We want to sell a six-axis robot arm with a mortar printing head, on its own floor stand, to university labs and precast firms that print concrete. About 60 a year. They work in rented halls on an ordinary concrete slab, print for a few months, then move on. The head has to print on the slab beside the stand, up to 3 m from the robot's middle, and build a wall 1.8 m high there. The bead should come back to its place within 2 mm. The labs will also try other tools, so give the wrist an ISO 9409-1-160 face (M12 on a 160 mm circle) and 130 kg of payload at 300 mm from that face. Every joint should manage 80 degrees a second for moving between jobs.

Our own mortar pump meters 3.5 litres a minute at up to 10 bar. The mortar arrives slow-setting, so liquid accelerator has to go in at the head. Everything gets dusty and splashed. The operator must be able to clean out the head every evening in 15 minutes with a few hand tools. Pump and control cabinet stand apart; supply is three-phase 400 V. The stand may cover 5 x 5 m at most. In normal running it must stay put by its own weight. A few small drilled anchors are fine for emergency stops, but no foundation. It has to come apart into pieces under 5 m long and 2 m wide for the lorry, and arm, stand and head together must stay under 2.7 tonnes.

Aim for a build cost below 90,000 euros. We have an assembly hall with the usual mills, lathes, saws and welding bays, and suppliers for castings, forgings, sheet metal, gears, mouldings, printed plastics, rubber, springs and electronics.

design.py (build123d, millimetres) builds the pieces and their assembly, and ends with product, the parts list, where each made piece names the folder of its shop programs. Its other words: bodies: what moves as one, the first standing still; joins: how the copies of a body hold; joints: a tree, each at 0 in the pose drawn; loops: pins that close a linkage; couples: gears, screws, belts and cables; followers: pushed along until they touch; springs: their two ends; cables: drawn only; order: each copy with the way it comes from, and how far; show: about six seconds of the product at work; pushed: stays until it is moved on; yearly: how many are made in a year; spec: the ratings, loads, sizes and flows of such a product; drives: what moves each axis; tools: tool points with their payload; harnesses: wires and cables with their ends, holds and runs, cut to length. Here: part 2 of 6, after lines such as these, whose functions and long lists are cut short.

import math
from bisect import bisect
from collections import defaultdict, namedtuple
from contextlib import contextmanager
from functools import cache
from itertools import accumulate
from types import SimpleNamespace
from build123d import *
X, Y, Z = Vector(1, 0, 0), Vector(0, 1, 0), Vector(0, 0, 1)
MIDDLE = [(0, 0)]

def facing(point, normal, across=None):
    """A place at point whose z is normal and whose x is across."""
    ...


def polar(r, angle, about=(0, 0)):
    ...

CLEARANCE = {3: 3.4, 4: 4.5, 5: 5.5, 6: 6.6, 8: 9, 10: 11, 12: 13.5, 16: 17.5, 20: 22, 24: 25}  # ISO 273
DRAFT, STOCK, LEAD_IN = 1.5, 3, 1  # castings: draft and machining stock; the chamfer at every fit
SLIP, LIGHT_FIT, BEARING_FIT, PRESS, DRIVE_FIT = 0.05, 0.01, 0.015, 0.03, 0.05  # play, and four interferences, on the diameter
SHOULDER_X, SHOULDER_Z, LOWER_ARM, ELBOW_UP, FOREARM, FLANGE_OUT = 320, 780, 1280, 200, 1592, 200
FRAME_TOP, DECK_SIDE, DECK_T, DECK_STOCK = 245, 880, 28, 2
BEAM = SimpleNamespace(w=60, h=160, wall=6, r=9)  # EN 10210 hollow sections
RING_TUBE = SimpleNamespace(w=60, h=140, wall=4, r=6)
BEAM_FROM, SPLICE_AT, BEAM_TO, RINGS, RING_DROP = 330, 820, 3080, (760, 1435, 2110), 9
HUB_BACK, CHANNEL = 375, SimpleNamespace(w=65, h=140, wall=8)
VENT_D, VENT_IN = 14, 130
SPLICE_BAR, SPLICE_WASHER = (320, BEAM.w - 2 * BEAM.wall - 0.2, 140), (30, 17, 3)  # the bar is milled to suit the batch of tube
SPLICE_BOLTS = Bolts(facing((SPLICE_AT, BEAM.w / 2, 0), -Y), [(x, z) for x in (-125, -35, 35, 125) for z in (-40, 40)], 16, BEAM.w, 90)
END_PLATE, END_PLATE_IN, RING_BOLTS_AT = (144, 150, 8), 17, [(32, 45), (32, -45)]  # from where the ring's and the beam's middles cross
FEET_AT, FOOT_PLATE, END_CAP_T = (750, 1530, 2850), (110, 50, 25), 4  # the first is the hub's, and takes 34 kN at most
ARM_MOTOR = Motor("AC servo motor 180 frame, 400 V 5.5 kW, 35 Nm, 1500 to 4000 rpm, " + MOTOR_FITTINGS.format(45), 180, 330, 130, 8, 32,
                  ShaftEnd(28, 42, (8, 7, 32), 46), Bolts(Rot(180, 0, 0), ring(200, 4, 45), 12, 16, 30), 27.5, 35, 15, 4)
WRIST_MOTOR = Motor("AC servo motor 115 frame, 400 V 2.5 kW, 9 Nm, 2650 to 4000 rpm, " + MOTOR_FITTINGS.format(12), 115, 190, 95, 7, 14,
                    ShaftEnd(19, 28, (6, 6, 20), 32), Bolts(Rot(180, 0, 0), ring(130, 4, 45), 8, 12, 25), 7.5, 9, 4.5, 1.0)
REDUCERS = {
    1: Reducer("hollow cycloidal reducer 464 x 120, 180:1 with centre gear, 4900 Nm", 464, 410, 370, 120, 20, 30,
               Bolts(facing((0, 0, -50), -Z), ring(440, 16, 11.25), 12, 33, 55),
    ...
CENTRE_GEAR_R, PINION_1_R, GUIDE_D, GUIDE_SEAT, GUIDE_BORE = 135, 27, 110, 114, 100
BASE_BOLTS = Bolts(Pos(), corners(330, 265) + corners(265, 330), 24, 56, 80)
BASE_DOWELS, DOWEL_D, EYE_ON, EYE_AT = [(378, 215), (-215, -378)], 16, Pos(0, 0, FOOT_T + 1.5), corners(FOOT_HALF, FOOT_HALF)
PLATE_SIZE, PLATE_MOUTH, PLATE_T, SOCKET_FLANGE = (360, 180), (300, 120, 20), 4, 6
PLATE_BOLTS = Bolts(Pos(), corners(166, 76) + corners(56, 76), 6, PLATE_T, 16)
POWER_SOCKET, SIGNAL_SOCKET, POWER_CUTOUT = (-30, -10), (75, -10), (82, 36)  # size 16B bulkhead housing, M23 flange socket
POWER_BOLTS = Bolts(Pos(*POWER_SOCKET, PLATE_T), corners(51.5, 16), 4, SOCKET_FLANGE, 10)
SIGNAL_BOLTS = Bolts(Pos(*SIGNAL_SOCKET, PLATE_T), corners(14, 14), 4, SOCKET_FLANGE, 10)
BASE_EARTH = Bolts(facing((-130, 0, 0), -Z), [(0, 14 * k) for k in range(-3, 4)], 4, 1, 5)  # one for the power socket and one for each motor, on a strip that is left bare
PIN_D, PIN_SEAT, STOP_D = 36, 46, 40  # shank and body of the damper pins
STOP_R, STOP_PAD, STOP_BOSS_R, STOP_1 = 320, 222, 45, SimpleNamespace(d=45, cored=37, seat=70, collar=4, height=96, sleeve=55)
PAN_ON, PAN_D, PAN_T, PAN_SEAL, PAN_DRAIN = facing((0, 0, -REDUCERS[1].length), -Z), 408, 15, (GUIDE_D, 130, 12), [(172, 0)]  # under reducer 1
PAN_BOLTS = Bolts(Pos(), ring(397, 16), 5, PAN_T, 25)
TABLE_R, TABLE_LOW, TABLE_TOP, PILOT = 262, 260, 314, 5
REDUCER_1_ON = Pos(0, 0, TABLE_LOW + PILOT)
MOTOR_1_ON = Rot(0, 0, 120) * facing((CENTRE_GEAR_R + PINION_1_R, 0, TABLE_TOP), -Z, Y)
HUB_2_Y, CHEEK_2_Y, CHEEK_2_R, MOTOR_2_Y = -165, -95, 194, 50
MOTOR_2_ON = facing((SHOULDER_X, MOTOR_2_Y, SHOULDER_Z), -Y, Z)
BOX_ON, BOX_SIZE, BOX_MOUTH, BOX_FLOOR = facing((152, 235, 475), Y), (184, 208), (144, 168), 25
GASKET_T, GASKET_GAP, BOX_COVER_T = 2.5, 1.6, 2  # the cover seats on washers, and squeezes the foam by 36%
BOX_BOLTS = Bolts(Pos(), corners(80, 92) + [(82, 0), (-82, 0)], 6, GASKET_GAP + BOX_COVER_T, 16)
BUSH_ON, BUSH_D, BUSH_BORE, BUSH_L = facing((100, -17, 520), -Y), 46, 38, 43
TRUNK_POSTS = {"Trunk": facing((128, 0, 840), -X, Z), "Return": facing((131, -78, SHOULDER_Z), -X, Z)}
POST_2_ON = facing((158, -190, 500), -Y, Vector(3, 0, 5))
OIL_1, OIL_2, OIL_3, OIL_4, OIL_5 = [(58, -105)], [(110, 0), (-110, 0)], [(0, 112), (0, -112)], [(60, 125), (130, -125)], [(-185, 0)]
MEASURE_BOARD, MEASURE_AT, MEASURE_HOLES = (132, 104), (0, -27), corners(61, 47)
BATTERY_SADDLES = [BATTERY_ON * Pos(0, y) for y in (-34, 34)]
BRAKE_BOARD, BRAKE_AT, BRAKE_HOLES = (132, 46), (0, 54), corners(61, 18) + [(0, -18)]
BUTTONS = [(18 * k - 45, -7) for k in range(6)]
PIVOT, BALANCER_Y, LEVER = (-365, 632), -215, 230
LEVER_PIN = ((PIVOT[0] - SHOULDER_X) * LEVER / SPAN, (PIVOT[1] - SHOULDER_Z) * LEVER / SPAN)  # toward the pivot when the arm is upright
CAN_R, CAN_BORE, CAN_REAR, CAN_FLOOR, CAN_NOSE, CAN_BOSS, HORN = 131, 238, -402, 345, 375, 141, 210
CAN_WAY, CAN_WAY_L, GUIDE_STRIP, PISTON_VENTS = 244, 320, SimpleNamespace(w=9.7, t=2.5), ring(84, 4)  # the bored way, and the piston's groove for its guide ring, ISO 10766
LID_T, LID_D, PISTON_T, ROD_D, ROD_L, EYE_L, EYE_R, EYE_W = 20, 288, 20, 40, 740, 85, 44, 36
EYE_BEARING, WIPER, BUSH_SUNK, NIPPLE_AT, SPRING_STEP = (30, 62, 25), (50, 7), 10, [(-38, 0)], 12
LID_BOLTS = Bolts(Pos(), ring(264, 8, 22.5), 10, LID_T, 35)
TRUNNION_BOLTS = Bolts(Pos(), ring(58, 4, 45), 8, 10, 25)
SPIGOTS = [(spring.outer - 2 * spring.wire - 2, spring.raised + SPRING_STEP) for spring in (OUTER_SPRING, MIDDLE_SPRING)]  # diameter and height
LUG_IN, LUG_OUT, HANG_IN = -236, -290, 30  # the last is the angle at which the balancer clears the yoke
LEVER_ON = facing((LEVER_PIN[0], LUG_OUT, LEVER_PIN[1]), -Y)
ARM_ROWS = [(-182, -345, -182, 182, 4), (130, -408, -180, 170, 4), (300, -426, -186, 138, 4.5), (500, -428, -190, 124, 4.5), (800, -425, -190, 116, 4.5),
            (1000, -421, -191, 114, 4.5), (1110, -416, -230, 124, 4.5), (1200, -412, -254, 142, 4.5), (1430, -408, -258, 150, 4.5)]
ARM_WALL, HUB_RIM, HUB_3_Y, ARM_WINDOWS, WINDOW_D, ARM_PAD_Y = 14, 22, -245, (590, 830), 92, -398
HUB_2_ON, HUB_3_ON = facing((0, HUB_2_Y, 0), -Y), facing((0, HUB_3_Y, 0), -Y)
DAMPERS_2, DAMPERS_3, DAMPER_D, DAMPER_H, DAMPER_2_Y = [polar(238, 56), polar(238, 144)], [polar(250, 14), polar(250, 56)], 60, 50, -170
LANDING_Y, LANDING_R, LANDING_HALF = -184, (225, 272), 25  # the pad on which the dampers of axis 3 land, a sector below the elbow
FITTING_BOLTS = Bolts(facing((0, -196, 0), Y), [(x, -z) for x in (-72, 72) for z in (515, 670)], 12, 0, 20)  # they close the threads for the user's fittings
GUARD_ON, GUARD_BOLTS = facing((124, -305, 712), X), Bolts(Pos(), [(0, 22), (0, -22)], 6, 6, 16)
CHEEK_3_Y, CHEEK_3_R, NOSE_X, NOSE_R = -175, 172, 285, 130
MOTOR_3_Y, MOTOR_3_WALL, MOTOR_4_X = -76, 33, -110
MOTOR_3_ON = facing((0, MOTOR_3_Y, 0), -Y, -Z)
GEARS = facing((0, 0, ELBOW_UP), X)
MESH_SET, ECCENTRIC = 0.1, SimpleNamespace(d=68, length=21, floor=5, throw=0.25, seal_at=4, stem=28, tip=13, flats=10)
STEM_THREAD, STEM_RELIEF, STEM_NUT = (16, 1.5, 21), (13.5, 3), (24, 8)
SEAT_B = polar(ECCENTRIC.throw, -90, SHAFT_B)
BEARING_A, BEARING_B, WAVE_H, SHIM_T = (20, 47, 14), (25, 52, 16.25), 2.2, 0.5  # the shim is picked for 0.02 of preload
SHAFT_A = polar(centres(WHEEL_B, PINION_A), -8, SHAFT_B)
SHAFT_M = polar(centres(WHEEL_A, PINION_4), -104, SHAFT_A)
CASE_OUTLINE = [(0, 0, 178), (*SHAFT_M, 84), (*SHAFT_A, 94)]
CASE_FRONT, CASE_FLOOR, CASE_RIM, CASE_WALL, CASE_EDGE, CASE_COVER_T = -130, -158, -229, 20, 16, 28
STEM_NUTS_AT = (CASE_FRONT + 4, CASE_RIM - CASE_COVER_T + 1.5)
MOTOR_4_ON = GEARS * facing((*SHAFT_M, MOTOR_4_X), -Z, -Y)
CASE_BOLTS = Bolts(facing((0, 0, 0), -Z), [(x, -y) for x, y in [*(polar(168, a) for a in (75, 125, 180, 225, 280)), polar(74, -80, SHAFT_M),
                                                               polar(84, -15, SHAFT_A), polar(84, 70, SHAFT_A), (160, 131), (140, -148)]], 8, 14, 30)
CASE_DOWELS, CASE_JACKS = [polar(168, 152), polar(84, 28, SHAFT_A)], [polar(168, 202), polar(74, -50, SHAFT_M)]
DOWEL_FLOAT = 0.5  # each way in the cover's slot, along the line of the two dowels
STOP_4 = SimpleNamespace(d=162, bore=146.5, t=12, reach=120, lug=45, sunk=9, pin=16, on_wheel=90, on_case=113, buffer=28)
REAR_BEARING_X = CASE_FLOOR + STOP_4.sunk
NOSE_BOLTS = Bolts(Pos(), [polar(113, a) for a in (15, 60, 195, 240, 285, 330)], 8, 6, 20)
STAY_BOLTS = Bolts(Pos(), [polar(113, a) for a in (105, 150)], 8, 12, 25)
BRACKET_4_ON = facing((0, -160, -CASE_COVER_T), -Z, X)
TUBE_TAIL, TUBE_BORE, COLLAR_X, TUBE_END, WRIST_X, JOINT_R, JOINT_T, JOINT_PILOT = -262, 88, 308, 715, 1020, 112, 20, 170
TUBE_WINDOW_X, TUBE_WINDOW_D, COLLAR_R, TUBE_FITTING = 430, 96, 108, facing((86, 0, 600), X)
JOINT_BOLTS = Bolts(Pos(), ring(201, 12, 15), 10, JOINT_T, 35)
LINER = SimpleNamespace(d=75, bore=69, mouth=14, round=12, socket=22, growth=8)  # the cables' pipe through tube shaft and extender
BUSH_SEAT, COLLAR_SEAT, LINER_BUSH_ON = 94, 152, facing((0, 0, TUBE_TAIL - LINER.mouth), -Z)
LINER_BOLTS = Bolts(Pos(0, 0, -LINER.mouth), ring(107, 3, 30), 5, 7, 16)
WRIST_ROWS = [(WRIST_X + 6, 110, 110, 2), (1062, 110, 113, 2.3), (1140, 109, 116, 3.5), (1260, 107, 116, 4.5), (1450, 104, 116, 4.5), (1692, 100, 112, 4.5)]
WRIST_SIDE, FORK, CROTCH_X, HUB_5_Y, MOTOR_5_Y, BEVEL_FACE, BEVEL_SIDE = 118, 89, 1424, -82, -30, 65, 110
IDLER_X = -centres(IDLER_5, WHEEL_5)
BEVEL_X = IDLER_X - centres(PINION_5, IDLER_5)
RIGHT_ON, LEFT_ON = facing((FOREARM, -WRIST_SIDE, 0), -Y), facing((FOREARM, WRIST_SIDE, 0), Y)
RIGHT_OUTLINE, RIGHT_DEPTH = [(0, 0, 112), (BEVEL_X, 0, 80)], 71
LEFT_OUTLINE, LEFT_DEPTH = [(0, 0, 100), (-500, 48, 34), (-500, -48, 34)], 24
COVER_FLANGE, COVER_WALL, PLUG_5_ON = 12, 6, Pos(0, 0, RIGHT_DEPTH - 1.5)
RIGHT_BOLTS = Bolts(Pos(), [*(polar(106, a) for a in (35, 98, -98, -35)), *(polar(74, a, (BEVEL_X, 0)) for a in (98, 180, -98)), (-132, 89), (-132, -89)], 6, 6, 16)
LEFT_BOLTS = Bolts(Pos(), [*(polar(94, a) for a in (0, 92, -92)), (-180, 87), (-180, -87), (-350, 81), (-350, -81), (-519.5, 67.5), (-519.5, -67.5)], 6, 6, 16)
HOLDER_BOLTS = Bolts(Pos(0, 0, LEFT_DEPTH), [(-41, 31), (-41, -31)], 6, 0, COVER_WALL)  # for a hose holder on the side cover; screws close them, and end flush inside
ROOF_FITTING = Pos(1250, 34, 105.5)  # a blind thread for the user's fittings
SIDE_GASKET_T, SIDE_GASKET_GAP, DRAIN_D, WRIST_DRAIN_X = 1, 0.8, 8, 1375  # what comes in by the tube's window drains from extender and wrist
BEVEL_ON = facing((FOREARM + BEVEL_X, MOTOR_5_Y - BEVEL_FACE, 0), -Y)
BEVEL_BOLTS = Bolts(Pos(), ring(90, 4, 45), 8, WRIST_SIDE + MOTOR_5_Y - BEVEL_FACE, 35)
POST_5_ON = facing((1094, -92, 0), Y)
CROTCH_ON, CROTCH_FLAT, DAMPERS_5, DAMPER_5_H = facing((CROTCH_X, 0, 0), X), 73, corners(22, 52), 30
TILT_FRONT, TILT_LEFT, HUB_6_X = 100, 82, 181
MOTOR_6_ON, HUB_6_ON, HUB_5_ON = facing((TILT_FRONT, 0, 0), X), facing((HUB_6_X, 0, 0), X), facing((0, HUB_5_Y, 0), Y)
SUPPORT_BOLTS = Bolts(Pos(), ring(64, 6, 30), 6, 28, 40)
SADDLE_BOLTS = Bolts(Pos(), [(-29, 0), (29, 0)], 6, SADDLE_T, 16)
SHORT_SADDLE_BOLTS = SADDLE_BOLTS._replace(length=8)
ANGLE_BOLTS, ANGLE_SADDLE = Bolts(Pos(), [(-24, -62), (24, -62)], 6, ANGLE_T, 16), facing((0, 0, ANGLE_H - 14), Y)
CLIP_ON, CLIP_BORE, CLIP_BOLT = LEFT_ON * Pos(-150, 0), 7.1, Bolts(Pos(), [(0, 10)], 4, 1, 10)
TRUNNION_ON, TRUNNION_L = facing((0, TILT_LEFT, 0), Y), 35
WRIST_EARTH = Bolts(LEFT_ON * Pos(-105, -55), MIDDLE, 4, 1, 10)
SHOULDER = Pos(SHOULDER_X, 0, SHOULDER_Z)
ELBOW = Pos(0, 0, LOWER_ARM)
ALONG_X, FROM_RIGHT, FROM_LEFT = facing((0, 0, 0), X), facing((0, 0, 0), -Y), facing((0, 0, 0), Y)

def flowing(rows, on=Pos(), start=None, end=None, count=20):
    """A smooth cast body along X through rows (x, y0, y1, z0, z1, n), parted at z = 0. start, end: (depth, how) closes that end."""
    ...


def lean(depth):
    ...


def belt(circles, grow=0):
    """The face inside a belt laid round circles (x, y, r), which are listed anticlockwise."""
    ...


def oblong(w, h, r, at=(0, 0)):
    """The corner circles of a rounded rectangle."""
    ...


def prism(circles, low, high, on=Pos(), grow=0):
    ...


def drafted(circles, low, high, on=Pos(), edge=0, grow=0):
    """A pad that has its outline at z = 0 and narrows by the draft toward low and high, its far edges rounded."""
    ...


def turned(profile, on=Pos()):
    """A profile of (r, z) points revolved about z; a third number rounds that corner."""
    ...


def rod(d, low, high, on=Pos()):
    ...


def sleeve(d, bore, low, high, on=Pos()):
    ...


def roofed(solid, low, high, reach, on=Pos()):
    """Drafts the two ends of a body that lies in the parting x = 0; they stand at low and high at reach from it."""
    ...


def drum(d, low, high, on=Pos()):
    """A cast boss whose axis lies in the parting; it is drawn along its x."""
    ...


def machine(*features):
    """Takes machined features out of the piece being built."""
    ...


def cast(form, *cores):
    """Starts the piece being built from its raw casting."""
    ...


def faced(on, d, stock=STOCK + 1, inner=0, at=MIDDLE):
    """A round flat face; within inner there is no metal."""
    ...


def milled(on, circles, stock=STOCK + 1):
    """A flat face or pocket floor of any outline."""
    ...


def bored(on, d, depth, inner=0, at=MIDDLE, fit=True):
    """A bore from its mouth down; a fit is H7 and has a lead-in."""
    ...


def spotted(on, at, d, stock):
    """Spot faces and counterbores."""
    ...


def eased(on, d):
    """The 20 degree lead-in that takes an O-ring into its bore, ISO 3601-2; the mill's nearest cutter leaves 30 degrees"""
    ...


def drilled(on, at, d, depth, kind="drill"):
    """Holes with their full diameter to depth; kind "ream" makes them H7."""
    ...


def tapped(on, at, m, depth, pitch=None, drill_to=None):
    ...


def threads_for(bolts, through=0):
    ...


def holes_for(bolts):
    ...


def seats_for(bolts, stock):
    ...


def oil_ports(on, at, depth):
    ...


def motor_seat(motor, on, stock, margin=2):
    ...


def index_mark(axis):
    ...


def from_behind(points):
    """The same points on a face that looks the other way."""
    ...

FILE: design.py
# ---------------------------------------------------------------- Turning frame

@cache
def frame_casting():
    upward = facing((0, 0, 0), Y, Z)  # rows of z, x from and to, y from and to
    cheek = facing((SHOULDER_X, 0, SHOULDER_Z), Y)
    along_can = facing((PIVOT[0], BALANCER_Y, PIVOT[1]), Vector(10, 0, -1).normalized(), Y)
    box = oblong(BOX_SIZE[0] + 12, BOX_SIZE[1] + 12, 20, (BOX_ON.position.X, BOX_ON.position.Z))
    with BuildPart() as form:
        add(drum(2 * TABLE_R, TABLE_LOW + 2, TABLE_TOP + STOCK, Rot(0, 0, 90)))
        add(drum(410, TABLE_LOW - STOCK, TABLE_TOP - 20, Rot(0, 0, 90)))
        add(roofed(prism([(0, -STOP_R - 15, 16), (0, -240, 42)], 200, 400), TABLE_LOW + 12, TABLE_TOP + 12, 42, Rot(0, 0, 90)))  # the stop's lug
        # the column leans forward to the cheek that holds reducer 2
        add(flowing([(285, 110, 225, -120, 125, 3.5), (335, 116, 272, -160, 138, 4), (420, 126, 352, -174, 104, 4.5), (520, 134, 440, -166, 62, 5),
                     (610, 142, 482, -112, 36, 5), (740, 160, 490, -84, 12, 5)], upward))
        add(turned([(0, CHEEK_2_Y - STOCK), (CHEEK_2_R - 3, CHEEK_2_Y - STOCK), (CHEEK_2_R, 0), (CHEEK_2_R - 1, 22, 14), (134, 28, 8),
                    (130, MOTOR_2_Y + STOCK), (0, MOTOR_2_Y + STOCK)], cheek))
        add(drum(34, -30, STOCK, TRUNK_POSTS["Trunk"] * Rot(0, 0, 90)))
        # ledges on which the dampers of axis 2 land
        add(drafted([(432, 540, 20), (540, 610, 14), (432, 604, 20)], -12, 156, FROM_RIGHT, edge=6))
        add(drafted([(200, 560, 20), (200, 604, 20), (102, 610, 14)], -12, 156, FROM_RIGHT, edge=6))
        add(drafted(box, -BOX_ON.position.Y - STOCK, 20, FROM_RIGHT))
        # the yoke that carries the balancer
        add(flowing([(285, -215, -60, -120, 18, 4), (345, -272, -108, -270, 20, 5), (410, -315, -158, -365, 20, 6), (490, -362, -222, -410, 20, 6),
                     (570, -406, -280, -418, 20, 6), (PIVOT[1] + 60, PIVOT[0] - 60, PIVOT[0] + 60, -418, 20, 6)], upward, end=(60, "z"), count=30))
        add(drafted([(*PIVOT, 46)], 0, 60, FROM_RIGHT * Pos(0, 0, HORN - BALANCER_Y + STOCK - 60)))
        add(drafted([(0, 0, 20)], 0, 100 + STOCK, POST_2_ON * Pos(0, 0, -100)))
    with BuildPart() as trough:
        add(prism([(0, -75, 150), (0, 100, 150)], -200, 330, along_can))
    with BuildPart() as gear_room:
        add(turned([(0, -150), (152, -150), (152, -43), (168, -34, 6), (168, 0, 12), (116, 2, 6), (104, 12, 6), (62, 12), (62, 100), (0, 100)], cheek))
    with BuildPart() as board_room:
        add(prism(oblong(BOX_SIZE[0] - 18, BOX_SIZE[1] - 18, 16), BOX_FLOOR - BOX_ON.position.Y, -22, BOX_ON))
        add(prism(oblong(*BOX_MOUTH, 10), -30, 80, BOX_ON))
    with BuildPart() as column_room:
        add(flowing([(318, 138, 232, -122, 108, 4), (420, 150, 324, -148, 78, 4.5), (520, 158, 412, -140, 36, 5), (600, 164, 456, -92, 12, 5), (690, 174, 468, -68, 4, 5)], upward, count=12))
        add(turned([(0, -200), (214, -200), (214, -72), (190, -50), (190, 60), (0, 60)], cheek), mode=Mode.SUBTRACT)
        add(prism(box, -200, 20 - BOX_FLOOR, FROM_RIGHT, 4), mode=Mode.SUBTRACT)
        add(prism([(210, 440, 25), (285, 440, 25), (350, 515, 25), (210, 515, 25)], 60, 240, FROM_RIGHT))
        add(prism([(390, 535, 14), (468, 590, 12)], 30, 134, FROM_RIGHT))
    with BuildPart() as yoke_room:
        add(prism([(-146, 342, 18), (-322, 556, 18), (-364, 556, 18), (-232, 342, 18)], -80, 42, FROM_RIGHT))
        add(flowing([(324, -216, -116, -160, 4, 5), (345, -244, -134, -225, 4, 5), (410, -288, -184, -300, 4, 5), (470, -324, -232, -300, 4, 5)], upward, count=10))
        add(prism([(0, -75, 172), (0, 100, 172)], -200, 330, along_can), mode=Mode.SUBTRACT)
        add(turned([(0, -55), (16, -55), (16, -2), (42, -2), (42, 80), (0, 80)], facing((PIVOT[0], 0, PIVOT[1]), Y)))
        add(prism([(*PIVOT, 20), (-343, 556, 18)], -80, -40, FROM_RIGHT))
    centre = turned([(0, 200), (CENTRE_GEAR_R - 1, 200), (CENTRE_GEAR_R - 1, 281), (52, 281), (52, 350), (0, 350)])
    return form.part, trough.part, gear_room.part, board_room.part, column_room.part, yoke_room.part, centre


def make_turning_frame():
    under, floor = facing((0, 0, TABLE_LOW), -Z), Pos(0, 0, TABLE_TOP)
    cheek, motor_1, motor_2 = facing((SHOULDER_X, CHEEK_2_Y, SHOULDER_Z), -Y), MOTOR_1_ON * Rot(180, 0, 0), MOTOR_2_ON * Rot(180, 0, 0)
    with BuildPart() as frame:
        cast(*frame_casting())
        # underside: pilot for reducer 1, room for its centre gear, seat of the cable guide
        machine(faced(under, 430, 12, 266), bored(under, REDUCERS[1].hub, PILOT, 266), bored(under * Pos(0, 0, -PILOT), 2 * CENTRE_GEAR_R + 6, 19, 104, fit=False),
                bored(under * Pos(0, 0, -24), GUIDE_SEAT, 42, 104), threads_for(REDUCERS[1].hub_bolts.moved(REDUCER_1_ON)), index_mark(1))
        machine(motor_seat(ARM_MOTOR, MOTOR_1_ON, 11), bored(motor_1, ARM_MOTOR.spigot, 9), bored(motor_1 * Pos(0, 0, -9), 2 * PINION_1_R + 6, 38, fit=False),
                threads_for(ARM_MOTOR.bolts.moved(MOTOR_1_ON)), spotted(floor, OIL_1, 28, 11), oil_ports(floor, OIL_1, 32))
        # right side: seat of reducer 2
        machine(faced(cheek, 2 * CHEEK_2_R - 2, 66, 300), bored(cheek, REDUCERS[2].body, 55, 300), threads_for(REDUCERS[2].case_bolts.moved(SHOULDER * HUB_2_ON)),
                faced(BUSH_ON, BUSH_D + 10), bored(BUSH_ON, BUSH_D, 44), spotted(POST_2_ON, MIDDLE, 38, 4), tapped(POST_2_ON, MIDDLE, 12, 22))
        # left side: seat of motor 2, rim of the board box
        machine(faced(motor_2, 270, inner=120), bored(motor_2, ARM_MOTOR.spigot, 10, 124), threads_for(ARM_MOTOR.bolts.moved(MOTOR_2_ON)), oil_ports(motor_2, OIL_2, 82),
                milled(BOX_ON, oblong(BOX_SIZE[0] + 30, BOX_SIZE[1] + 30, 42)), threads_for(BOX_BOLTS.moved(BOX_ON)), *(threads_for(SHORT_SADDLE_BOLTS.moved(on)) for on in BATTERY_SADDLES))
        # rear of the cheek: seats of the trunk's clamps
        for on in TRUNK_POSTS.values():
            machine(spotted(on, MIDDLE, 24, 6), tapped(on, MIDDLE, 12, 20))
        for side in (Y, -Y):
            horn = facing(Vector(PIVOT[0], BALANCER_Y, PIVOT[1]) + side * HORN, side)
            machine(faced(horn, 92, 27 if side == Y else 4), bored(horn, 40, 62), threads_for(TRUNNION_BOLTS.moved(horn)))
    return frame.part


# ---------------------------------------------------------------- Lower arm

@cache
def lower_arm_casting():
    upward = facing((0, 0, 0), -X, Z)
    rows = [(z, y0, y1, -half, half, n) for z, y0, y1, half, n in ARM_ROWS]
    room = [(min(max(z, rows[0][0] + ARM_WALL), rows[-1][0] - ARM_WALL), y0 + ARM_WALL, y1 - ARM_WALL, low + ARM_WALL, high - ARM_WALL, n) for z, y0, y1, low, high, n in rows]
    hubs = ((HUB_2_ON, REDUCERS[2]), (ELBOW * HUB_3_ON, REDUCERS[3]))
    near, far = (polar(5, LANDING_HALF + 180, polar(r, LANDING_HALF - 90)) for r in LANDING_R)
    landing = [(x, z, 5) for x, z in (far, near, (0, near[1] + 4), (-near[0], near[1]), (-far[0], far[1]), (0, far[1] - 4))]
    with BuildPart() as form:
        add(flowing(rows, upward, (182, "y"), (150, "y"), 36))
        add([drum(reducer.hub + 2 * HUB_RIM, -PILOT - STOCK / 2, 60, on) for on, reducer in hubs])
        # the balancer's lever and the ears of the dampers
        add(roofed(prism([(*LEVER_PIN, 42), (-120, -32, 64)], 200, 320), -LUG_IN - STOCK, -LUG_OUT + STOCK, 270, FROM_RIGHT))
        for x, z in DAMPERS_2:
            add(roofed(prism([(x, z, 34), (0, z, 44)], 140, 260), -DAMPER_2_Y - STOCK, -DAMPER_2_Y + 48, abs(x) + 34, FROM_RIGHT))
        add(roofed(prism(landing, 170, 320), -LANDING_Y, 300, 120, ELBOW * FROM_RIGHT))
        add(drafted(oblong(72, 84, 8), 0, 14, GUARD_ON * Pos(0, 0, -14)))
    with BuildPart() as core:
        add(flowing(room, upward, (182 - ARM_WALL, "y"), (150 - ARM_WALL, "y"), 36))
        add([rod(reducer.hub + 20, -20, reducer.hub_bolts.grip + STOCK, on) for on, reducer in hubs], mode=Mode.SUBTRACT)
        add([prism(oblong(100, 36, 8), -40, 0, facing((0, ARM_PAD_Y, z), Y)) for z in ARM_WINDOWS], mode=Mode.SUBTRACT)
        add(rod(PIN_D + 30, 0, 62, facing((DAMPERS_2[0][0], DAMPER_2_Y, DAMPERS_2[0][1]), -Y)), mode=Mode.SUBTRACT)
        add([rod(reducer.hub + 2, 70, 300, on) for on, reducer in hubs])
        add([rod(WINDOW_D, -260, -130, facing((0, 0, z), Y)) for z in ARM_WINDOWS])
    return form.part, core.part


def make_lower_arm():
    lug_in, lug_out = facing((LEVER_PIN[0], LUG_IN, LEVER_PIN[1]), Y), LEVER_ON
    dampers, fittings = (FROM_LEFT * Pos(0, 0, DAMPER_2_Y), from_behind(DAMPERS_2)), FITTING_BOLTS[:2]
    with BuildPart() as arm:
        cast(*lower_arm_casting())
        for on, reducer in ((HUB_2_ON, REDUCERS[2]), (ELBOW * HUB_3_ON, REDUCERS[3])):
            face, bolts = on * Pos(0, 0, -PILOT) * Rot(180, 0, 0), reducer.hub_bolts.moved(on)
            machine(faced(face, reducer.hub + 50, 8), bored(face, reducer.hub, PILOT), seats_for(bolts, 5), holes_for(bolts))
        machine(milled(lug_in, [(45, 39, 20), (0, 0, 46), (20, -49, 15)], 62), faced(lug_out, 56, 7), bored(lug_out, PIN_D, LUG_IN - LUG_OUT + 1))
        machine(faced(dampers[0], DAMPER_D + 12, 7, at=dampers[1]), bored(dampers[0], PIN_D, PIN_SEAT + 6, at=dampers[1]), spotted(*fittings, 24, 10), tapped(*fittings, 12, 20))
        machine(threads_for(GUARD_BOLTS.moved(GUARD_ON)), *(threads_for(SADDLE_BOLTS.moved(facing((0, ARM_PAD_Y, z), Y))) for z in ARM_WINDOWS), index_mark(2), index_mark(3))
    return arm.part


# ---------------------------------------------------------------- Balancer housing

@cache
def can_casting():
    across = Rot(0, 0, 90)
    with BuildPart() as form:
        add(roofed(turned([(0, CAN_REAR - 20), (LID_D / 2, CAN_REAR - 20), (LID_D / 2, CAN_REAR + 32, 6), (CAN_R, CAN_REAR + 50, 10), (CAN_R, CAN_FLOOR + 2, 14),
                           (44, CAN_NOSE - 2), (42, CAN_NOSE + 20), (0, CAN_NOSE + 20)]), CAN_REAR - 2, CAN_NOSE + 1, LID_D / 2, across))
        add(drum(70, -CAN_BOSS - STOCK, CAN_BOSS + STOCK, ALONG_X))
    with BuildPart() as core:
        add(turned([(0, CAN_REAR - 90), (CAN_BORE / 2, CAN_REAR - 90), (CAN_BORE / 2, CAN_FLOOR, 4), (20, CAN_FLOOR), (20, CAN_NOSE + 60), (0, CAN_NOSE + 60)]))
        add([sleeve(d, bore, CAN_FLOOR - height, CAN_FLOOR) for (d, height), bore in zip(SPIGOTS, (40, 100))], mode=Mode.SUBTRACT)
    return form.part, core.part


def make_balancer_housing():
    rear, nose = facing((0, 0, CAN_REAR), -Z), Pos(0, 0, CAN_NOSE)
    with BuildPart() as can:
        cast(*can_casting())
        machine(drilled(nose, [(0, -36)], 7, 46))  # breather
        machine(faced(rear, LID_D + 4, 7, CAN_BORE), bored(rear, CAN_WAY, CAN_WAY_L, CAN_BORE), threads_for(LID_BOLTS.moved(rear)))
        machine(faced(nose, 96, 6, 40), bored(nose, WIPER[0], BUSH_SUNK, 40), bored(nose * Pos(0, 0, -BUSH_SUNK), 46, CAN_NOSE - CAN_FLOOR + 3, 40))
        for side in (X, -X):
            boss = facing(side * CAN_BOSS, side)
            machine(faced(boss, 76, 10), bored(boss, 36, 18))
    return can.part


# ---------------------------------------------------------------- Elbow housing

@cache
def elbow_casting():
    forward = facing((0, 0, ELBOW_UP), -Y)  # rows of x, z from and to, half widths
    with BuildPart() as form:
        add(flowing([(-145, -135, 160, -152, 150, 2.3), (-50, -135, 142, -138, 134, 2.6), (120, -132, 130, -132, 128, 2.6), (250, -124, 124, -124, 124, 2)], forward))
        add(drum(2 * NOSE_R, 222, NOSE_X + 2, GEARS))
        add(turned([(0, CHEEK_3_Y - STOCK), (CHEEK_3_R - 5, CHEEK_3_Y - STOCK), (CHEEK_3_R, 0), (CHEEK_3_R - 0.5, 14, 8), (0, 14)], FROM_LEFT))
        case = roofed(prism(CASE_OUTLINE, -300, -80), CASE_RIM - 10, CASE_FRONT + 1, 360)
        case = case.fillet(CASE_EDGE, [edge for edge in case.edges().filter_by_position(Axis.Z, CASE_FRONT - 5, 0) if edge.bounding_box().size.X > 0.1])
        pad = [(0, SHAFT_M[1], WRIST_MOTOR.side / 2 + 12), *oblong(WRIST_MOTOR.side + 6, WRIST_MOTOR.side + 6, 17, SHAFT_M)[::-3]]
        add([GEARS * case, roofed(prism(pad, -170, -90), CASE_FRONT - 10, MOTOR_4_X + 1, 360, GEARS)])
        add([drafted([(x, z, 36)], -8, -CHEEK_3_Y + STOCK, FROM_RIGHT, edge=2) for x, z in DAMPERS_3])
    motor_niche = drafted([(105, 75, 36), (-105, 75, 36), (-88, -45, 56), (0, -84, 64), (88, -45, 56)], 0, 160 - MOTOR_3_Y - STOCK, FROM_RIGHT * Pos(0, 0, -160), edge=4)
    wall = MOTOR_3_Y - MOTOR_3_WALL
    with BuildPart() as core:
        add(turned([(0, -170), (83, -170), (83, 240), (92, 240), (92, 360), (0, 360)], GEARS))
        add(flowing([(-102, -70, 126, -104, 118, 2.4), (-50, -70, 124, -104, 116, 2.6), (150, -70, 111, -104, 110, 2.5), (195, -102, 108, -103, 107, 2.2), (222, -104, 106, -102, 106, 2.1)], forward))
        add(prism(CASE_OUTLINE, -300, CASE_FLOOR, GEARS, -CASE_WALL))
        add(prism(CASE_OUTLINE, -300, CASE_RIM - STOCK, GEARS, 0.5))
    return form.part, motor_niche, core.part, turned([(0, -240), (131, -240), (131, wall), (62, wall), (62, MOTOR_3_Y + 30), (0, MOTOR_3_Y + 30)], FROM_LEFT)


def relief(seat_a, spring):
    """In the floor of the first lay shaft's seat: room for the inner ring."""
    return spotted(seat_a * Pos(0, 0, -BEARING_A[2] - spring - 2), MIDDLE, 38, 3)


def eccentric_seat(inside, outside, shim):
    """The bore of an eccentric ring, the hole for its stem, and the face for its nut."""
    depth = BEARING_B[2] + shim + ECCENTRIC.floor
    wall = (outside.position - inside.position).length - depth
    return bored(inside, ECCENTRIC.d, depth), eased(inside, ECCENTRIC.d), drilled(inside * Pos(0, 0, -depth), MIDDLE, CLEARANCE[STEM_THREAD[0]], wall + 3), spotted(outside, MIDDLE, 30, 4)


def make_elbow_housing():
    cheek, motor_3, motor_4 = facing((0, CHEEK_3_Y, 0), -Y), MOTOR_3_ON * Rot(180, 0, 0), MOTOR_4_ON * Rot(180, 0, 0)
    nose, rim = GEARS * Pos(0, 0, NOSE_X), GEARS * facing((0, 0, CASE_RIM), -Z)
    floor = lambda at: GEARS * facing((*at, CASE_FLOOR), -Z)
    sunk, stop_pin = GEARS * facing((0, 0, REAR_BEARING_X), -Z), from_behind([(0, STOP_4.on_case)])
    with BuildPart() as elbow:
        cast(*elbow_casting())
        machine(faced(cheek, 2 * CHEEK_3_R, inner=260), bored(cheek, REDUCERS[3].body, 55, 258), threads_for(REDUCERS[3].case_bolts.moved(HUB_3_ON)),
                faced(cheek, 72, at=DAMPERS_3), bored(cheek, PIN_D, PIN_SEAT + 2, at=DAMPERS_3))
        machine(motor_seat(ARM_MOTOR, MOTOR_3_ON, 6), bored(MOTOR_3_ON * Pos(0, 0, MOTOR_3_WALL), ARM_MOTOR.spigot, MOTOR_3_WALL + 4, 122), eased(motor_3, ARM_MOTOR.spigot),
                threads_for(ARM_MOTOR.bolts.moved(MOTOR_3_ON)), spotted(motor_3, OIL_3, 28, 5), oil_ports(motor_3, OIL_3, MOTOR_3_WALL + 2))
        # seats of the tube shaft's bearings, the lay shafts and motor 4
        machine(faced(nose, 2 * NOSE_R + 6, 8, 180), bored(nose, 190 - PRESS, 47, 160), threads_for(NOSE_BOLTS.moved(nose)), threads_for(STAY_BOLTS.moved(nose)),
                motor_seat(WRIST_MOTOR, MOTOR_4_ON, 8, 8), threads_for(WRIST_MOTOR.bolts.moved(MOTOR_4_ON)))
        machine(milled(rim, [(x, -y, r + 4) for x, y, r in CASE_OUTLINE[::-1]]), faced(sunk, 2 * STOP_4.reach + 4, STOP_4.sunk + 1, 160), bored(sunk, 180 - PRESS, 32, 160),
                spotted(sunk, stop_pin, STOP_4.buffer + 6, STOP_4.sunk + 1), bored(sunk, STOP_4.pin - PRESS, 30, at=stop_pin))
        machine(*eccentric_seat(floor(SEAT_B), GEARS * Pos(*SEAT_B, STEM_NUTS_AT[0]), 0), bored(floor(SHAFT_A), BEARING_A[1], BEARING_A[2]), relief(floor(SHAFT_A), 0),
                bored(floor(SHAFT_M), WRIST_MOTOR.spigot, MOTOR_4_X - CASE_FLOOR + 1), eased(motor_4, WRIST_MOTOR.spigot),
                drilled(rim, from_behind(CASE_DOWELS), 8 - BEARING_FIT, 14, "ream"), threads_for(CASE_BOLTS.moved(GEARS * Pos(0, 0, CASE_RIM))))
    return elbow.part


@cache
def gear_cover_casting():
    with BuildPart() as form:
        add(drafted(CASE_OUTLINE, -CASE_COVER_T - STOCK, 0, Pos(0, 0, STOCK), edge=9))
        add(drafted([(0, 0, 60)], 0, 40, Pos(0, 0, -CASE_COVER_T)), mode=Mode.SUBTRACT)
    return (form.part,)


def make_gear_cover():
    """Two dowels, one in a hole and one in a slot, line its seats up with the housing's; two screws in the jacking threads lift it off."""
    back = facing((0, 0, -CASE_COVER_T), -Z)
    plugs = from_behind(OIL_4)
    far, near = map(Vector, CASE_DOWELS)
    slot = facing(far - Z * 14, Z, near - far)
    with BuildPart() as cover:
        cast(*gear_cover_casting())
        machine(milled(Pos(), [(x, y, r + 12) for x, y, r in CASE_OUTLINE], 6), *eccentric_seat(Pos(*SEAT_B), facing((*SEAT_B, STEM_NUTS_AT[1] - CASE_RIM), -Z), SHIM_T),
                bored(Pos(*SHAFT_A), BEARING_A[1], BEARING_A[2] + WAVE_H), relief(Pos(*SHAFT_A), WAVE_H),
                bored(Pos(), 150, 12, 116), bored(Pos(0, 0, -12), 126, CASE_COVER_T - 11.5, 116, fit=False),
                drilled(Pos(), CASE_DOWELS[1:], 8, 14, "ream"), milled(slot, [(DOWEL_FLOAT, 0, 4), (-DOWEL_FLOAT, 0, 4)], 15), tapped(Pos(), CASE_JACKS, 8, CASE_BOLTS.grip + 3))
        machine(seats_for(CASE_BOLTS._replace(at=CASE_BOLTS.at + from_behind(CASE_JACKS)), 15), holes_for(CASE_BOLTS), threads_for(ANGLE_BOLTS.moved(BRACKET_4_ON)),
                spotted(back * Pos(0, 0, -2), plugs, 28, 3), oil_ports(back * Pos(0, 0, -2), plugs, CASE_COVER_T + 3))
    return cover.part


# ---------------------------------------------------------------- Forearm

WHEEL_4_BORE, PRELOAD_RING = 128, (144, 130.2, 6)
TUBE_SHOULDER = REAR_BEARING_X + 32 + PRELOAD_RING[2]  # the lock nut draws wheel, spacer, cone and preload ring solid against it
TUBE_SEATS = [(119, TUBE_TAIL), (120, TUBE_TAIL + 2), (120, -222), (125, -219.5), (125, -203), (121, -201), (121, -196),
              (WHEEL_4_BORE - 1, -196), (WHEEL_4_BORE + DRIVE_FIT, -195), (WHEEL_4_BORE + DRIVE_FIT, -159), (130 - SLIP, -157), (130 - SLIP, TUBE_SHOULDER), (138, TUBE_SHOULDER),
              (138, 234), (140 + PRESS, 238), (140 + PRESS, 270), (158, 270), (160, 272), (160, COLLAR_X)]  # d and x: seal, lock nut, wheel, two bearings, seal
TUBE_THREAD, TUBE_KEY, TUBE_KEYS_AT = (125, 2, -222, -201), (32, 18, 32, -180), (0, 180)  # DIN 981 KM25; two square-ended keys, DIN 6885 B


@cache
def tube_casting():
    with BuildPart() as form:
        add(roofed(turned([(0, TUBE_TAIL - 20), (69, TUBE_TAIL - 20), (69, TUBE_SHOULDER - 12), (73, TUBE_SHOULDER - 5), (73, 260), (83, 267), (83, COLLAR_X - 12), (COLLAR_R, COLLAR_X - 2), (COLLAR_R, 345, 30),
                           (86, 570, 200), (86, 668, 15), (JOINT_R + STOCK, 685), (JOINT_R + STOCK, TUBE_END + 20), (0, TUBE_END + 20)]), TUBE_TAIL - 2, TUBE_END + 2.5, JOINT_R, Rot(0, 0, 90)))
    with BuildPart() as core:
        add(turned([(0, TUBE_TAIL - 70), (TUBE_BORE / 2, TUBE_TAIL - 70), (TUBE_BORE / 2, -130), (55, -90), (55, 280, 20), (91, 345, 20), (71, 570, 200), (71, TUBE_END + 70), (0, TUBE_END + 70)], Rot(0, 0, 90)))
        add(prism([(0, TUBE_WINDOW_X - 20, TUBE_WINDOW_D / 2), (0, TUBE_WINDOW_X + 20, TUBE_WINDOW_D / 2)], 20, 160, ALONG_X))
    return form.part, core.part


def make_tube_shaft():
    end = Pos(0, 0, TUBE_END)
    with BuildPart() as tube:
        cast(*tube_casting())
        add(turned([(0, TUBE_TAIL - 10), (0, TUBE_TAIL), *((d / 2, x) for d, x in TUBE_SEATS), (120, COLLAR_X), (120, TUBE_TAIL - 10)]), mode=Mode.SUBTRACT)
        add(sleeve(260, 2 * JOINT_R, 660, TUBE_END + 10), mode=Mode.SUBTRACT)
        machine(faced(end, 240, 8), bored(end, JOINT_PILOT, PILOT + 1), threads_for(JOINT_BOLTS.moved(end)), tapped(TUBE_FITTING, MIDDLE, 8, 18))
        machine(bored(LINER_BUSH_ON * LINER_BOLTS.on, BUSH_SEAT, LINER.socket + 1, TUBE_BORE), threads_for(LINER_BOLTS.moved(LINER_BUSH_ON)))
        w, h, length, z = TUBE_KEY
        machine(*(milled(Rot(0, 0, turn) * key_floor(WHEEL_4_BORE, h, z), oblong(length + 9, w, 4.5), key_depth(h) + 1) for turn in TUBE_KEYS_AT))
    return tube.part


def key_floor(d, h, z):
    """Where a DIN 6885 key lies, on the +x side of a shaft."""
    return facing((d / 2 - key_depth(h), 0, z), X, Z)


def key_seat(d, w, h, length, z):
    return milled(key_floor(d, h, z), [((length - w) / 2, 0, w / 2), ((w - length) / 2, 0, w / 2)], h)


def key_depth(h):
    return {6: 3.5, 7: 4, 8: 5, 18: 11}[h]


EXTENDER_L = WRIST_X - TUBE_END


@cache
def extender_casting():
    r, far = JOINT_R + STOCK, EXTENDER_L
    with BuildPart() as form:
        add(roofed(turned([(0, -30), (r, -30), (r, JOINT_T + 2), (90, JOINT_T + 12), (90, far - JOINT_T - 12), (r, far - JOINT_T - 2), (r, far + 30), (0, far + 30)]),
                   -PILOT - 2.5, far + PILOT + 2.5, JOINT_R, Rot(0, 0, 90)))
    with BuildPart() as core:
        add(turned([(0, -70), (71, -70), (71, 20), (77, 40), (77, far - 40), (71, far - 20), (71, far + 70), (0, far + 70)]))
    return form.part, core.part


SPIGOT_D = JOINT_PILOT - 3 * SLIP
EXTENDER_END = [(SPIGOT_D - 2, -PILOT), (SPIGOT_D, 1 - PILOT), (SPIGOT_D, 0), (2 * JOINT_R - 2, 0), (2 * JOINT_R, 1)]  # d and z
EXTENDER_NECK = 182


def make_extender():
    with BuildPart() as extender:
        cast(*extender_casting())
        for end in (Pos(), facing((0, 0, EXTENDER_L), -Z)):
            add(turned([(0, -20), (0, -PILOT), *((d / 2, z) for d, z in EXTENDER_END), (JOINT_R, JOINT_T), (EXTENDER_NECK / 2, JOINT_T), (EXTENDER_NECK / 2, JOINT_T + 14),
                        (130, JOINT_T + 14), (130, -20)], end), mode=Mode.SUBTRACT)
            machine(holes_for(JOINT_BOLTS.moved(end)))
        machine(drilled(facing((0, -EXTENDER_NECK / 2, EXTENDER_L - 46), -Y), MIDDLE, DRAIN_D, 18), bored(Pos(0, 0, EXTENDER_L + PILOT), COLLAR_SEAT, LINER.mouth, 140))
    return extender.part


# ---------------------------------------------------------------- Wrist

@cache
def wrist_casting():
    side = WRIST_SIDE + STOCK
    # the crotch's edges are bevelled, to clear the tool flange at the ends of axis 5
    bevels = lambda half, wall: [CROTCH_ON * Rot(0, 0, turn) * Pos(0, CROTCH_FLAT) * Rot(-45, 0, 0) * Pos(-half, -40, -wall) * Solid.make_box(2 * half, 100, 50) for turn in (0, 180)]
    with BuildPart() as form:
        add(flowing([(x, -high, high, -wide, wide, n) for x, high, wide, n in WRIST_ROWS], FROM_RIGHT, end=(100, "z"), count=30))
        add(drum(2 * JOINT_R, WRIST_X - 2.5, WRIST_X + 24, ALONG_X))
        add(drafted(RIGHT_OUTLINE, -FORK, side, facing((FOREARM, 0, 0), -Y), grow=STOCK))
        add(drafted(LEFT_OUTLINE, 0, side, facing((FOREARM, 0, 0), Y), grow=STOCK + 2))
        add(drafted(oblong(36, 80, 5, (100, 0)), -108, 108, facing((FOREARM, 0, 0), Y)))  # datum pads on the tips of the fork
    with BuildPart() as motor_room:
        add(rod(142, WRIST_X - 70, 1090, ALONG_X))
        add(flowing([(1052, -80, 80, -80, 80, 2.2), (1090, -94, 94, -99, 99, 2.8), (1150, -96, 96, -101, 101, 3.6), (1260, -94, 94, -101, 101, 4.5), (CROTCH_X - 12, -91, 91, -101, 101, 4.5)], FROM_RIGHT))
        add(prism(oblong(150, 130, 10, (FOREARM + BEVEL_X, 0)), 92, 130, FROM_RIGHT), mode=Mode.SUBTRACT)
        add([rod(30, -30, STOCK, POST_5_ON), *bevels(WRIST_SIDE, 12)], mode=Mode.SUBTRACT)
        add(prism(oblong(340, 126, 16, (1240, 0)), 20, 180, FROM_LEFT))
    with BuildPart() as fork:
        add([prism(oblong(400, 2 * FORK, 20, (CROTCH_X + 200, 0)), -150, 150), *bevels(FORK - 22, 0)])
    return form.part, motor_room.part, fork.part

def make_wrist_body():
    rear, bevel = facing((WRIST_X, 0, 0), -X), BEVEL_ON * Rot(180, 0, 0)
    wider = lambda outline: [(x, y, r + 10) for x, y, r in outline]
    with BuildPart() as wrist:
        cast(*wrist_casting())
        machine(tapped(CROTCH_ON, DAMPERS_5, 10, 16), drilled(facing((WRIST_DRAIN_X, 0, -108), -Z), MIDDLE, DRAIN_D, 24), tapped(ROOF_FITTING, MIDDLE, 6, 6), index_mark(5))
        machine(faced(rear, 2 * JOINT_R + 6, 7, 138), bored(rear, JOINT_PILOT, PILOT + 1, 138), threads_for(JOINT_BOLTS.moved(rear)))
        # right side: reducer 5, the idler's pin, the bevel gearbox
        machine(milled(RIGHT_ON, wider(RIGHT_OUTLINE)), bored(RIGHT_ON, REDUCERS[5].body, 30), threads_for(REDUCERS[5].case_bolts.moved(Pos(FOREARM, 0, 0) * HUB_5_ON)),
                bored(RIGHT_ON, 28, 5, at=[(IDLER_X, 0)]), tapped(RIGHT_ON * Pos(IDLER_X, 0, -5), MIDDLE, 8, 16), bored(RIGHT_ON, 60, 27, at=[(BEVEL_X, 0)]),
                holes_for(BEVEL_BOLTS.moved(BEVEL_ON)), threads_for(RIGHT_BOLTS.moved(RIGHT_ON)))
        # left side: the support bearing, whose outer ring floats, since reducer 5 locates the tilt housing
        machine(milled(LEFT_ON, wider(LEFT_OUTLINE)), bored(LEFT_ON, 110, 21.5), bored(LEFT_ON * Pos(0, 0, -21.5), 102, 8.5, fit=False), threads_for(LEFT_BOLTS.moved(LEFT_ON)),
                threads_for(CLIP_BOLT.moved(CLIP_ON)), threads_for(WRIST_EARTH), faced(bevel, 112), spotted(POST_5_ON, MIDDLE, 20, 5), tapped(POST_5_ON, MIDDLE, 8, 26))
    return wrist.part


@cache
def tilt_casting():
    with BuildPart() as form:
        add(flowing([(-115, -76, 76, -73, 73, 5), (-20, -79, 79, -73, 73, 5), (45, -80, 80, -74, 74, 5), (TILT_FRONT - 8, -83, 83, -83, 83, 2.6)], start=(26, "dome"), count=28))
        for side in (1, -1):
            split(bisect_by=Plane((-112, 0, 0), z_dir=(1, 0, side * lean(1))))
        add(roofed(prism([(x, y, 62) for x, y in ((24, 23), (0, 24), (-24, 23), (-24, -23), (0, -24), (24, -23))], 60, 130), TILT_FRONT - 18, TILT_FRONT + 2 * STOCK, 86, facing((0, 0, 0), X, Z)))
        add(drum(134, -TILT_LEFT - 2 * STOCK, TILT_LEFT + 2 * STOCK, facing((0, 0, 0), Y, Z)))
    with BuildPart() as core:
        add(prism(oblong(120, 120, 14), -80, 190, ALONG_X))
        add(prism(oblong(116, 116, 40), -94, -70, ALONG_X))
        add(rod(44, 0, 140, FROM_LEFT))
    return form.part, core.part


def make_tilt_housing():
    front = facing((TILT_FRONT + STOCK, 0, 0), X)
    right, left = (facing(way * (TILT_LEFT + STOCK), way) for way in (-Y, Y))
    with BuildPart() as tilt:
        cast(*tilt_casting())
        machine(faced(front, 204, 6, 116), bored(front, REDUCERS[6].flange, STOCK, 116), threads_for(REDUCERS[6].case_bolts.moved(HUB_6_ON)))
        machine(faced(right, 140, 8), bored(right, REDUCERS[5].hub, STOCK), threads_for(REDUCERS[5].hub_bolts.moved(HUB_5_ON), through=22))
        machine(faced(left, 140, 6, 40), bored(left, 80, STOCK, 40), threads_for(SUPPORT_BOLTS.moved(TRUNNION_ON)))
    return tilt.part


@cache
def dish_casting(right):
    """A wrist cover: a dish with a flange."""
    outline, depth = (RIGHT_OUTLINE, RIGHT_DEPTH) if right else (LEFT_OUTLINE, LEFT_DEPTH)
    parting = Pos(0, 0, -STOCK)
    with BuildPart() as form:
        add(drafted(outline, 0, 8 + STOCK, parting, edge=2))
        add(drafted(outline, 0, depth + STOCK, parting, edge=9, grow=1 - COVER_FLANGE))
    with BuildPart() as core:
        add(drafted(outline, -25, depth + STOCK - COVER_WALL, parting, edge=3, grow=1 - COVER_FLANGE - COVER_WALL))
        if right:
            add(drafted([(*OIL_5[0], 18)], -15, 0, Pos(0, 0, depth)), mode=Mode.SUBTRACT)
    return form.part, core.part


def make_wrist_cover(right):
    outline, bolts = (RIGHT_OUTLINE, RIGHT_BOLTS) if right else (LEFT_OUTLINE, LEFT_BOLTS)
    with BuildPart() as cover:
        cast(*dish_casting(right))
        machine(milled(Rot(180, 0, 0), [(x, y, r + 10) for x, y, r in outline], 6), seats_for(bolts, 70), holes_for(bolts))
        if right:
            machine(spotted(PLUG_5_ON, OIL_5, 28, 3), oil_ports(PLUG_5_ON, OIL_5, 21))
        else:
            machine(threads_for(HOLDER_BOLTS, COVER_WALL))
    return cover.part


def make_wrist_gear_cover():
    return make_wrist_cover(True)


def make_wrist_side_cover():
    return make_wrist_cover(False)


# ---------------------------------------------------------------- Floor frame

BEAM_Z = FRAME_TOP - BEAM.h / 2
RING_Z = FRAME_TOP - RING_DROP - RING_TUBE.h / 2
BEAM_MITRE, RING_MITRE = ((BEAM.w / 2 + t) * math.sqrt(2) for t in (0, END_PLATE[2]))
CROSSINGS = [facing((half * math.sqrt(2), -BEAM.w / 2, RING_Z - BEAM_Z), -Y) for half in RINGS]


def hollow_section(tube):
    return belt(oblong(tube.w, tube.h, tube.r)) - belt(oblong(tube.w, tube.h, tube.r), -tube.wall)


def mitres(half):
    """Cuts both ends at 45 degrees, so that they lie on the diagonal beams."""
    for side in (1, -1):
        split(bisect_by=Plane((side * half, 0, 0), z_dir=(-side, -1, 0)))


def spindle_holes(feet):
    return [drilled(facing(way * BEAM.h / 2, way), [(x, 0) for x in feet], CLEARANCE[24], BEAM.wall + 2) for way in (Z, -Z)]


def make_hub_beam():
    with BuildPart() as beam:
        extrude(Plane.YZ.offset(BEAM_FROM) * hollow_section(BEAM), SPLICE_AT - BEAM_FROM, X)
        machine(spindle_holes(FEET_AT[:1])[1], holes_for(SPLICE_BOLTS._replace(at=SPLICE_BOLTS.at[:4])))
    return beam.part


def make_diagonal_beam():
    with BuildPart() as beam:
        extrude(Plane.YZ.offset(SPLICE_AT) * hollow_section(BEAM), BEAM_TO - SPLICE_AT, X)
        machine(*spindle_holes(FEET_AT[1:]))
        machine(holes_for(SPLICE_BOLTS._replace(at=SPLICE_BOLTS.at[4:])), *(drilled(on, RING_BOLTS_AT, CLEARANCE[12], BEAM.w + 1) for on in CROSSINGS))
    return beam.part


def make_splice_bar():
    """The spindle of the hub's foot goes up into it."""
    _, w, h = SPLICE_BAR
    with BuildPart() as bar:
        with Locations((SPLICE_AT, 0, 0)):
            Box(*SPLICE_BAR)
        machine(drilled(facing((SPLICE_AT, -w / 2, 0), -Y), SPLICE_BOLTS.at, CLEARANCE[SPLICE_BOLTS.m], w + 1),
                drilled(facing((FEET_AT[0], 0, -h / 2), -Z), MIDDLE, CLEARANCE[24], h / 2))
    return bar.part


def make_ring_end_plate():
    with BuildPart() as end:
        plate(oblong(*END_PLATE[:2], 6, (-END_PLATE_IN, 0)), END_PLATE[2])
        cut_out(RING_BOLTS_AT, CLEARANCE[12])
    return end.part


def make_ring_tube(k):
    half = RINGS[k] - RING_MITRE
    with BuildPart() as tube:
        extrude(Plane.YZ * hollow_section(RING_TUBE), RINGS[k], both=True)
        mitres(half)
        machine(drilled(Pos(0, 0, RING_TUBE.h / 2), [(half - VENT_IN, 0), (VENT_IN - half, 0)], VENT_D, RING_TUBE.wall + 2))
    return tube.part


def make_inner_ring_tube():
    return make_ring_tube(0)


def make_middle_ring_tube():
    return make_ring_tube(1)


def make_outer_ring_tube():
    return make_ring_tube(2)


def make_hub_channel():
    with BuildPart() as channel:
        with BuildSketch(Plane.YZ):
            Rectangle(CHANNEL.h, CHANNEL.w, align=(Align.CENTER, Align.MIN))
            with Locations((0, CHANNEL.wall)):
                Rectangle(CHANNEL.h - 2 * CHANNEL.wall, CHANNEL.w, align=(Align.CENTER, Align.MIN), mode=Mode.SUBTRACT)
        extrude(amount=HUB_BACK + CHANNEL.w, both=True)
        for side in (1, -1):
            split(bisect_by=Plane((side * (HUB_BACK - BEAM_MITRE), 0, 0), z_dir=(-side, 0, 1)))
    return channel.part


def plate(circles, thickness):
    extrude(belt(circles), thickness, Z)


def cut_out(at, d):
    with Locations(*at):
        Cylinder(d / 2, 60, mode=Mode.SUBTRACT)


def cut_for(*patterns):
    for bolts in patterns:
        cut_out([tuple((bolts.on * Pos(*p)).position)[:2] for p in bolts.at], CLEARANCE[bolts.m])


def make_deck_plate():
    top = Pos(0, 0, DECK_T)
    with BuildPart() as deck:
        plate(oblong(DECK_SIDE, DECK_SIDE, 40), DECK_T)
        cut_out(MIDDLE, 420)  # way to the oil drain
        machine(threads_for(BASE_BOLTS.moved(top), through=DECK_T), drilled(top, BASE_DOWELS, DOWEL_D - PRESS, DECK_T + 4, "ream"))
    return deck.part


def make_oil_pan():
    outside = Pos(0, 0, PAN_T)
    with BuildPart() as pan:
        plate([(0, 0, PAN_D / 2)], PAN_T)
        cut_out(MIDDLE, GUIDE_D + 10)
        machine(bored(outside, *PAN_SEAL[1:], GUIDE_D + 10), holes_for(PAN_BOLTS), oil_ports(outside, PAN_DRAIN, PAN_T + 7))
    return pan.part


def make_foot_plate():
    with BuildPart() as foot:
        plate(oblong(*FOOT_PLATE[:2], 5), FOOT_PLATE[2])
        machine(tapped(Pos(0, 0, FOOT_PLATE[2]), MIDDLE, 24, FOOT_PLATE[2] + 8))
    return foot.part


def make_beam_cap():
    with BuildPart() as cap:
        plate(oblong(BEAM.w - BEAM.wall, BEAM.h - BEAM.wall, BEAM.r - 3), END_CAP_T)
    return cap.part


# ---------------------------------------------------------------- Sheet metal

BOARD_POSTS = [(at[0] + x, at[1] + y) for at, holes in ((MEASURE_AT, MEASURE_HOLES), (BRAKE_AT, BRAKE_HOLES)) for x, y in holes]


def make_connector_plate():
    with BuildPart() as panel:
        plate(oblong(*PLATE_SIZE, 10), PLATE_T)
        add(prism(oblong(*POWER_CUTOUT, 3, POWER_SOCKET), 0, PLATE_T), mode=Mode.SUBTRACT)
        cut_out([SIGNAL_SOCKET], 24)
        cut_for(PLATE_BOLTS)
        machine(*(threads_for(bolts, PLATE_T) for bolts in (POWER_BOLTS, SIGNAL_BOLTS, BASE_EARTH)))
    return panel.part


def make_box_gasket():
    with BuildPart() as gasket:
        plate(oblong(*BOX_SIZE, 14), GASKET_T)
        add(prism(oblong(*BOX_MOUTH, 10), 0, GASKET_T), mode=Mode.SUBTRACT)
        cut_out(BOX_BOLTS.at, 12)
    return gasket.part


def make_plate_gasket():
    with BuildPart() as gasket:
        plate(oblong(*PLATE_SIZE, 10), SIDE_GASKET_T)
        add(prism(oblong(*PLATE_MOUTH), 0, SIDE_GASKET_T), mode=Mode.SUBTRACT)
        cut_for(PLATE_BOLTS)
    return gasket.part


def make_side_gasket():
    with BuildPart() as gasket:
        plate(LEFT_OUTLINE, SIDE_GASKET_T)
        add(prism(LEFT_OUTLINE, 0, SIDE_GASKET_T, grow=-16), mode=Mode.SUBTRACT)
        cut_for(LEFT_BOLTS)
    return gasket.part


def make_button_membrane():
    """Closes the holes over the brake release buttons."""
    with BuildPart() as membrane:
        plate(oblong(120, 30, 6), 1)
    return membrane.part


def make_box_cover():
    with BuildPart() as cover:
        plate(oblong(BOX_SIZE[0] - 4, BOX_SIZE[1] - 4, 12), BOX_COVER_T)
        cut_for(BOX_BOLTS)
        cut_out(BOARD_POSTS, 4.2)  # self-clinching standoffs
        cut_out([(BRAKE_AT[0] + x, BRAKE_AT[1] + y) for x, y in BUTTONS], 15)
    return cover.part
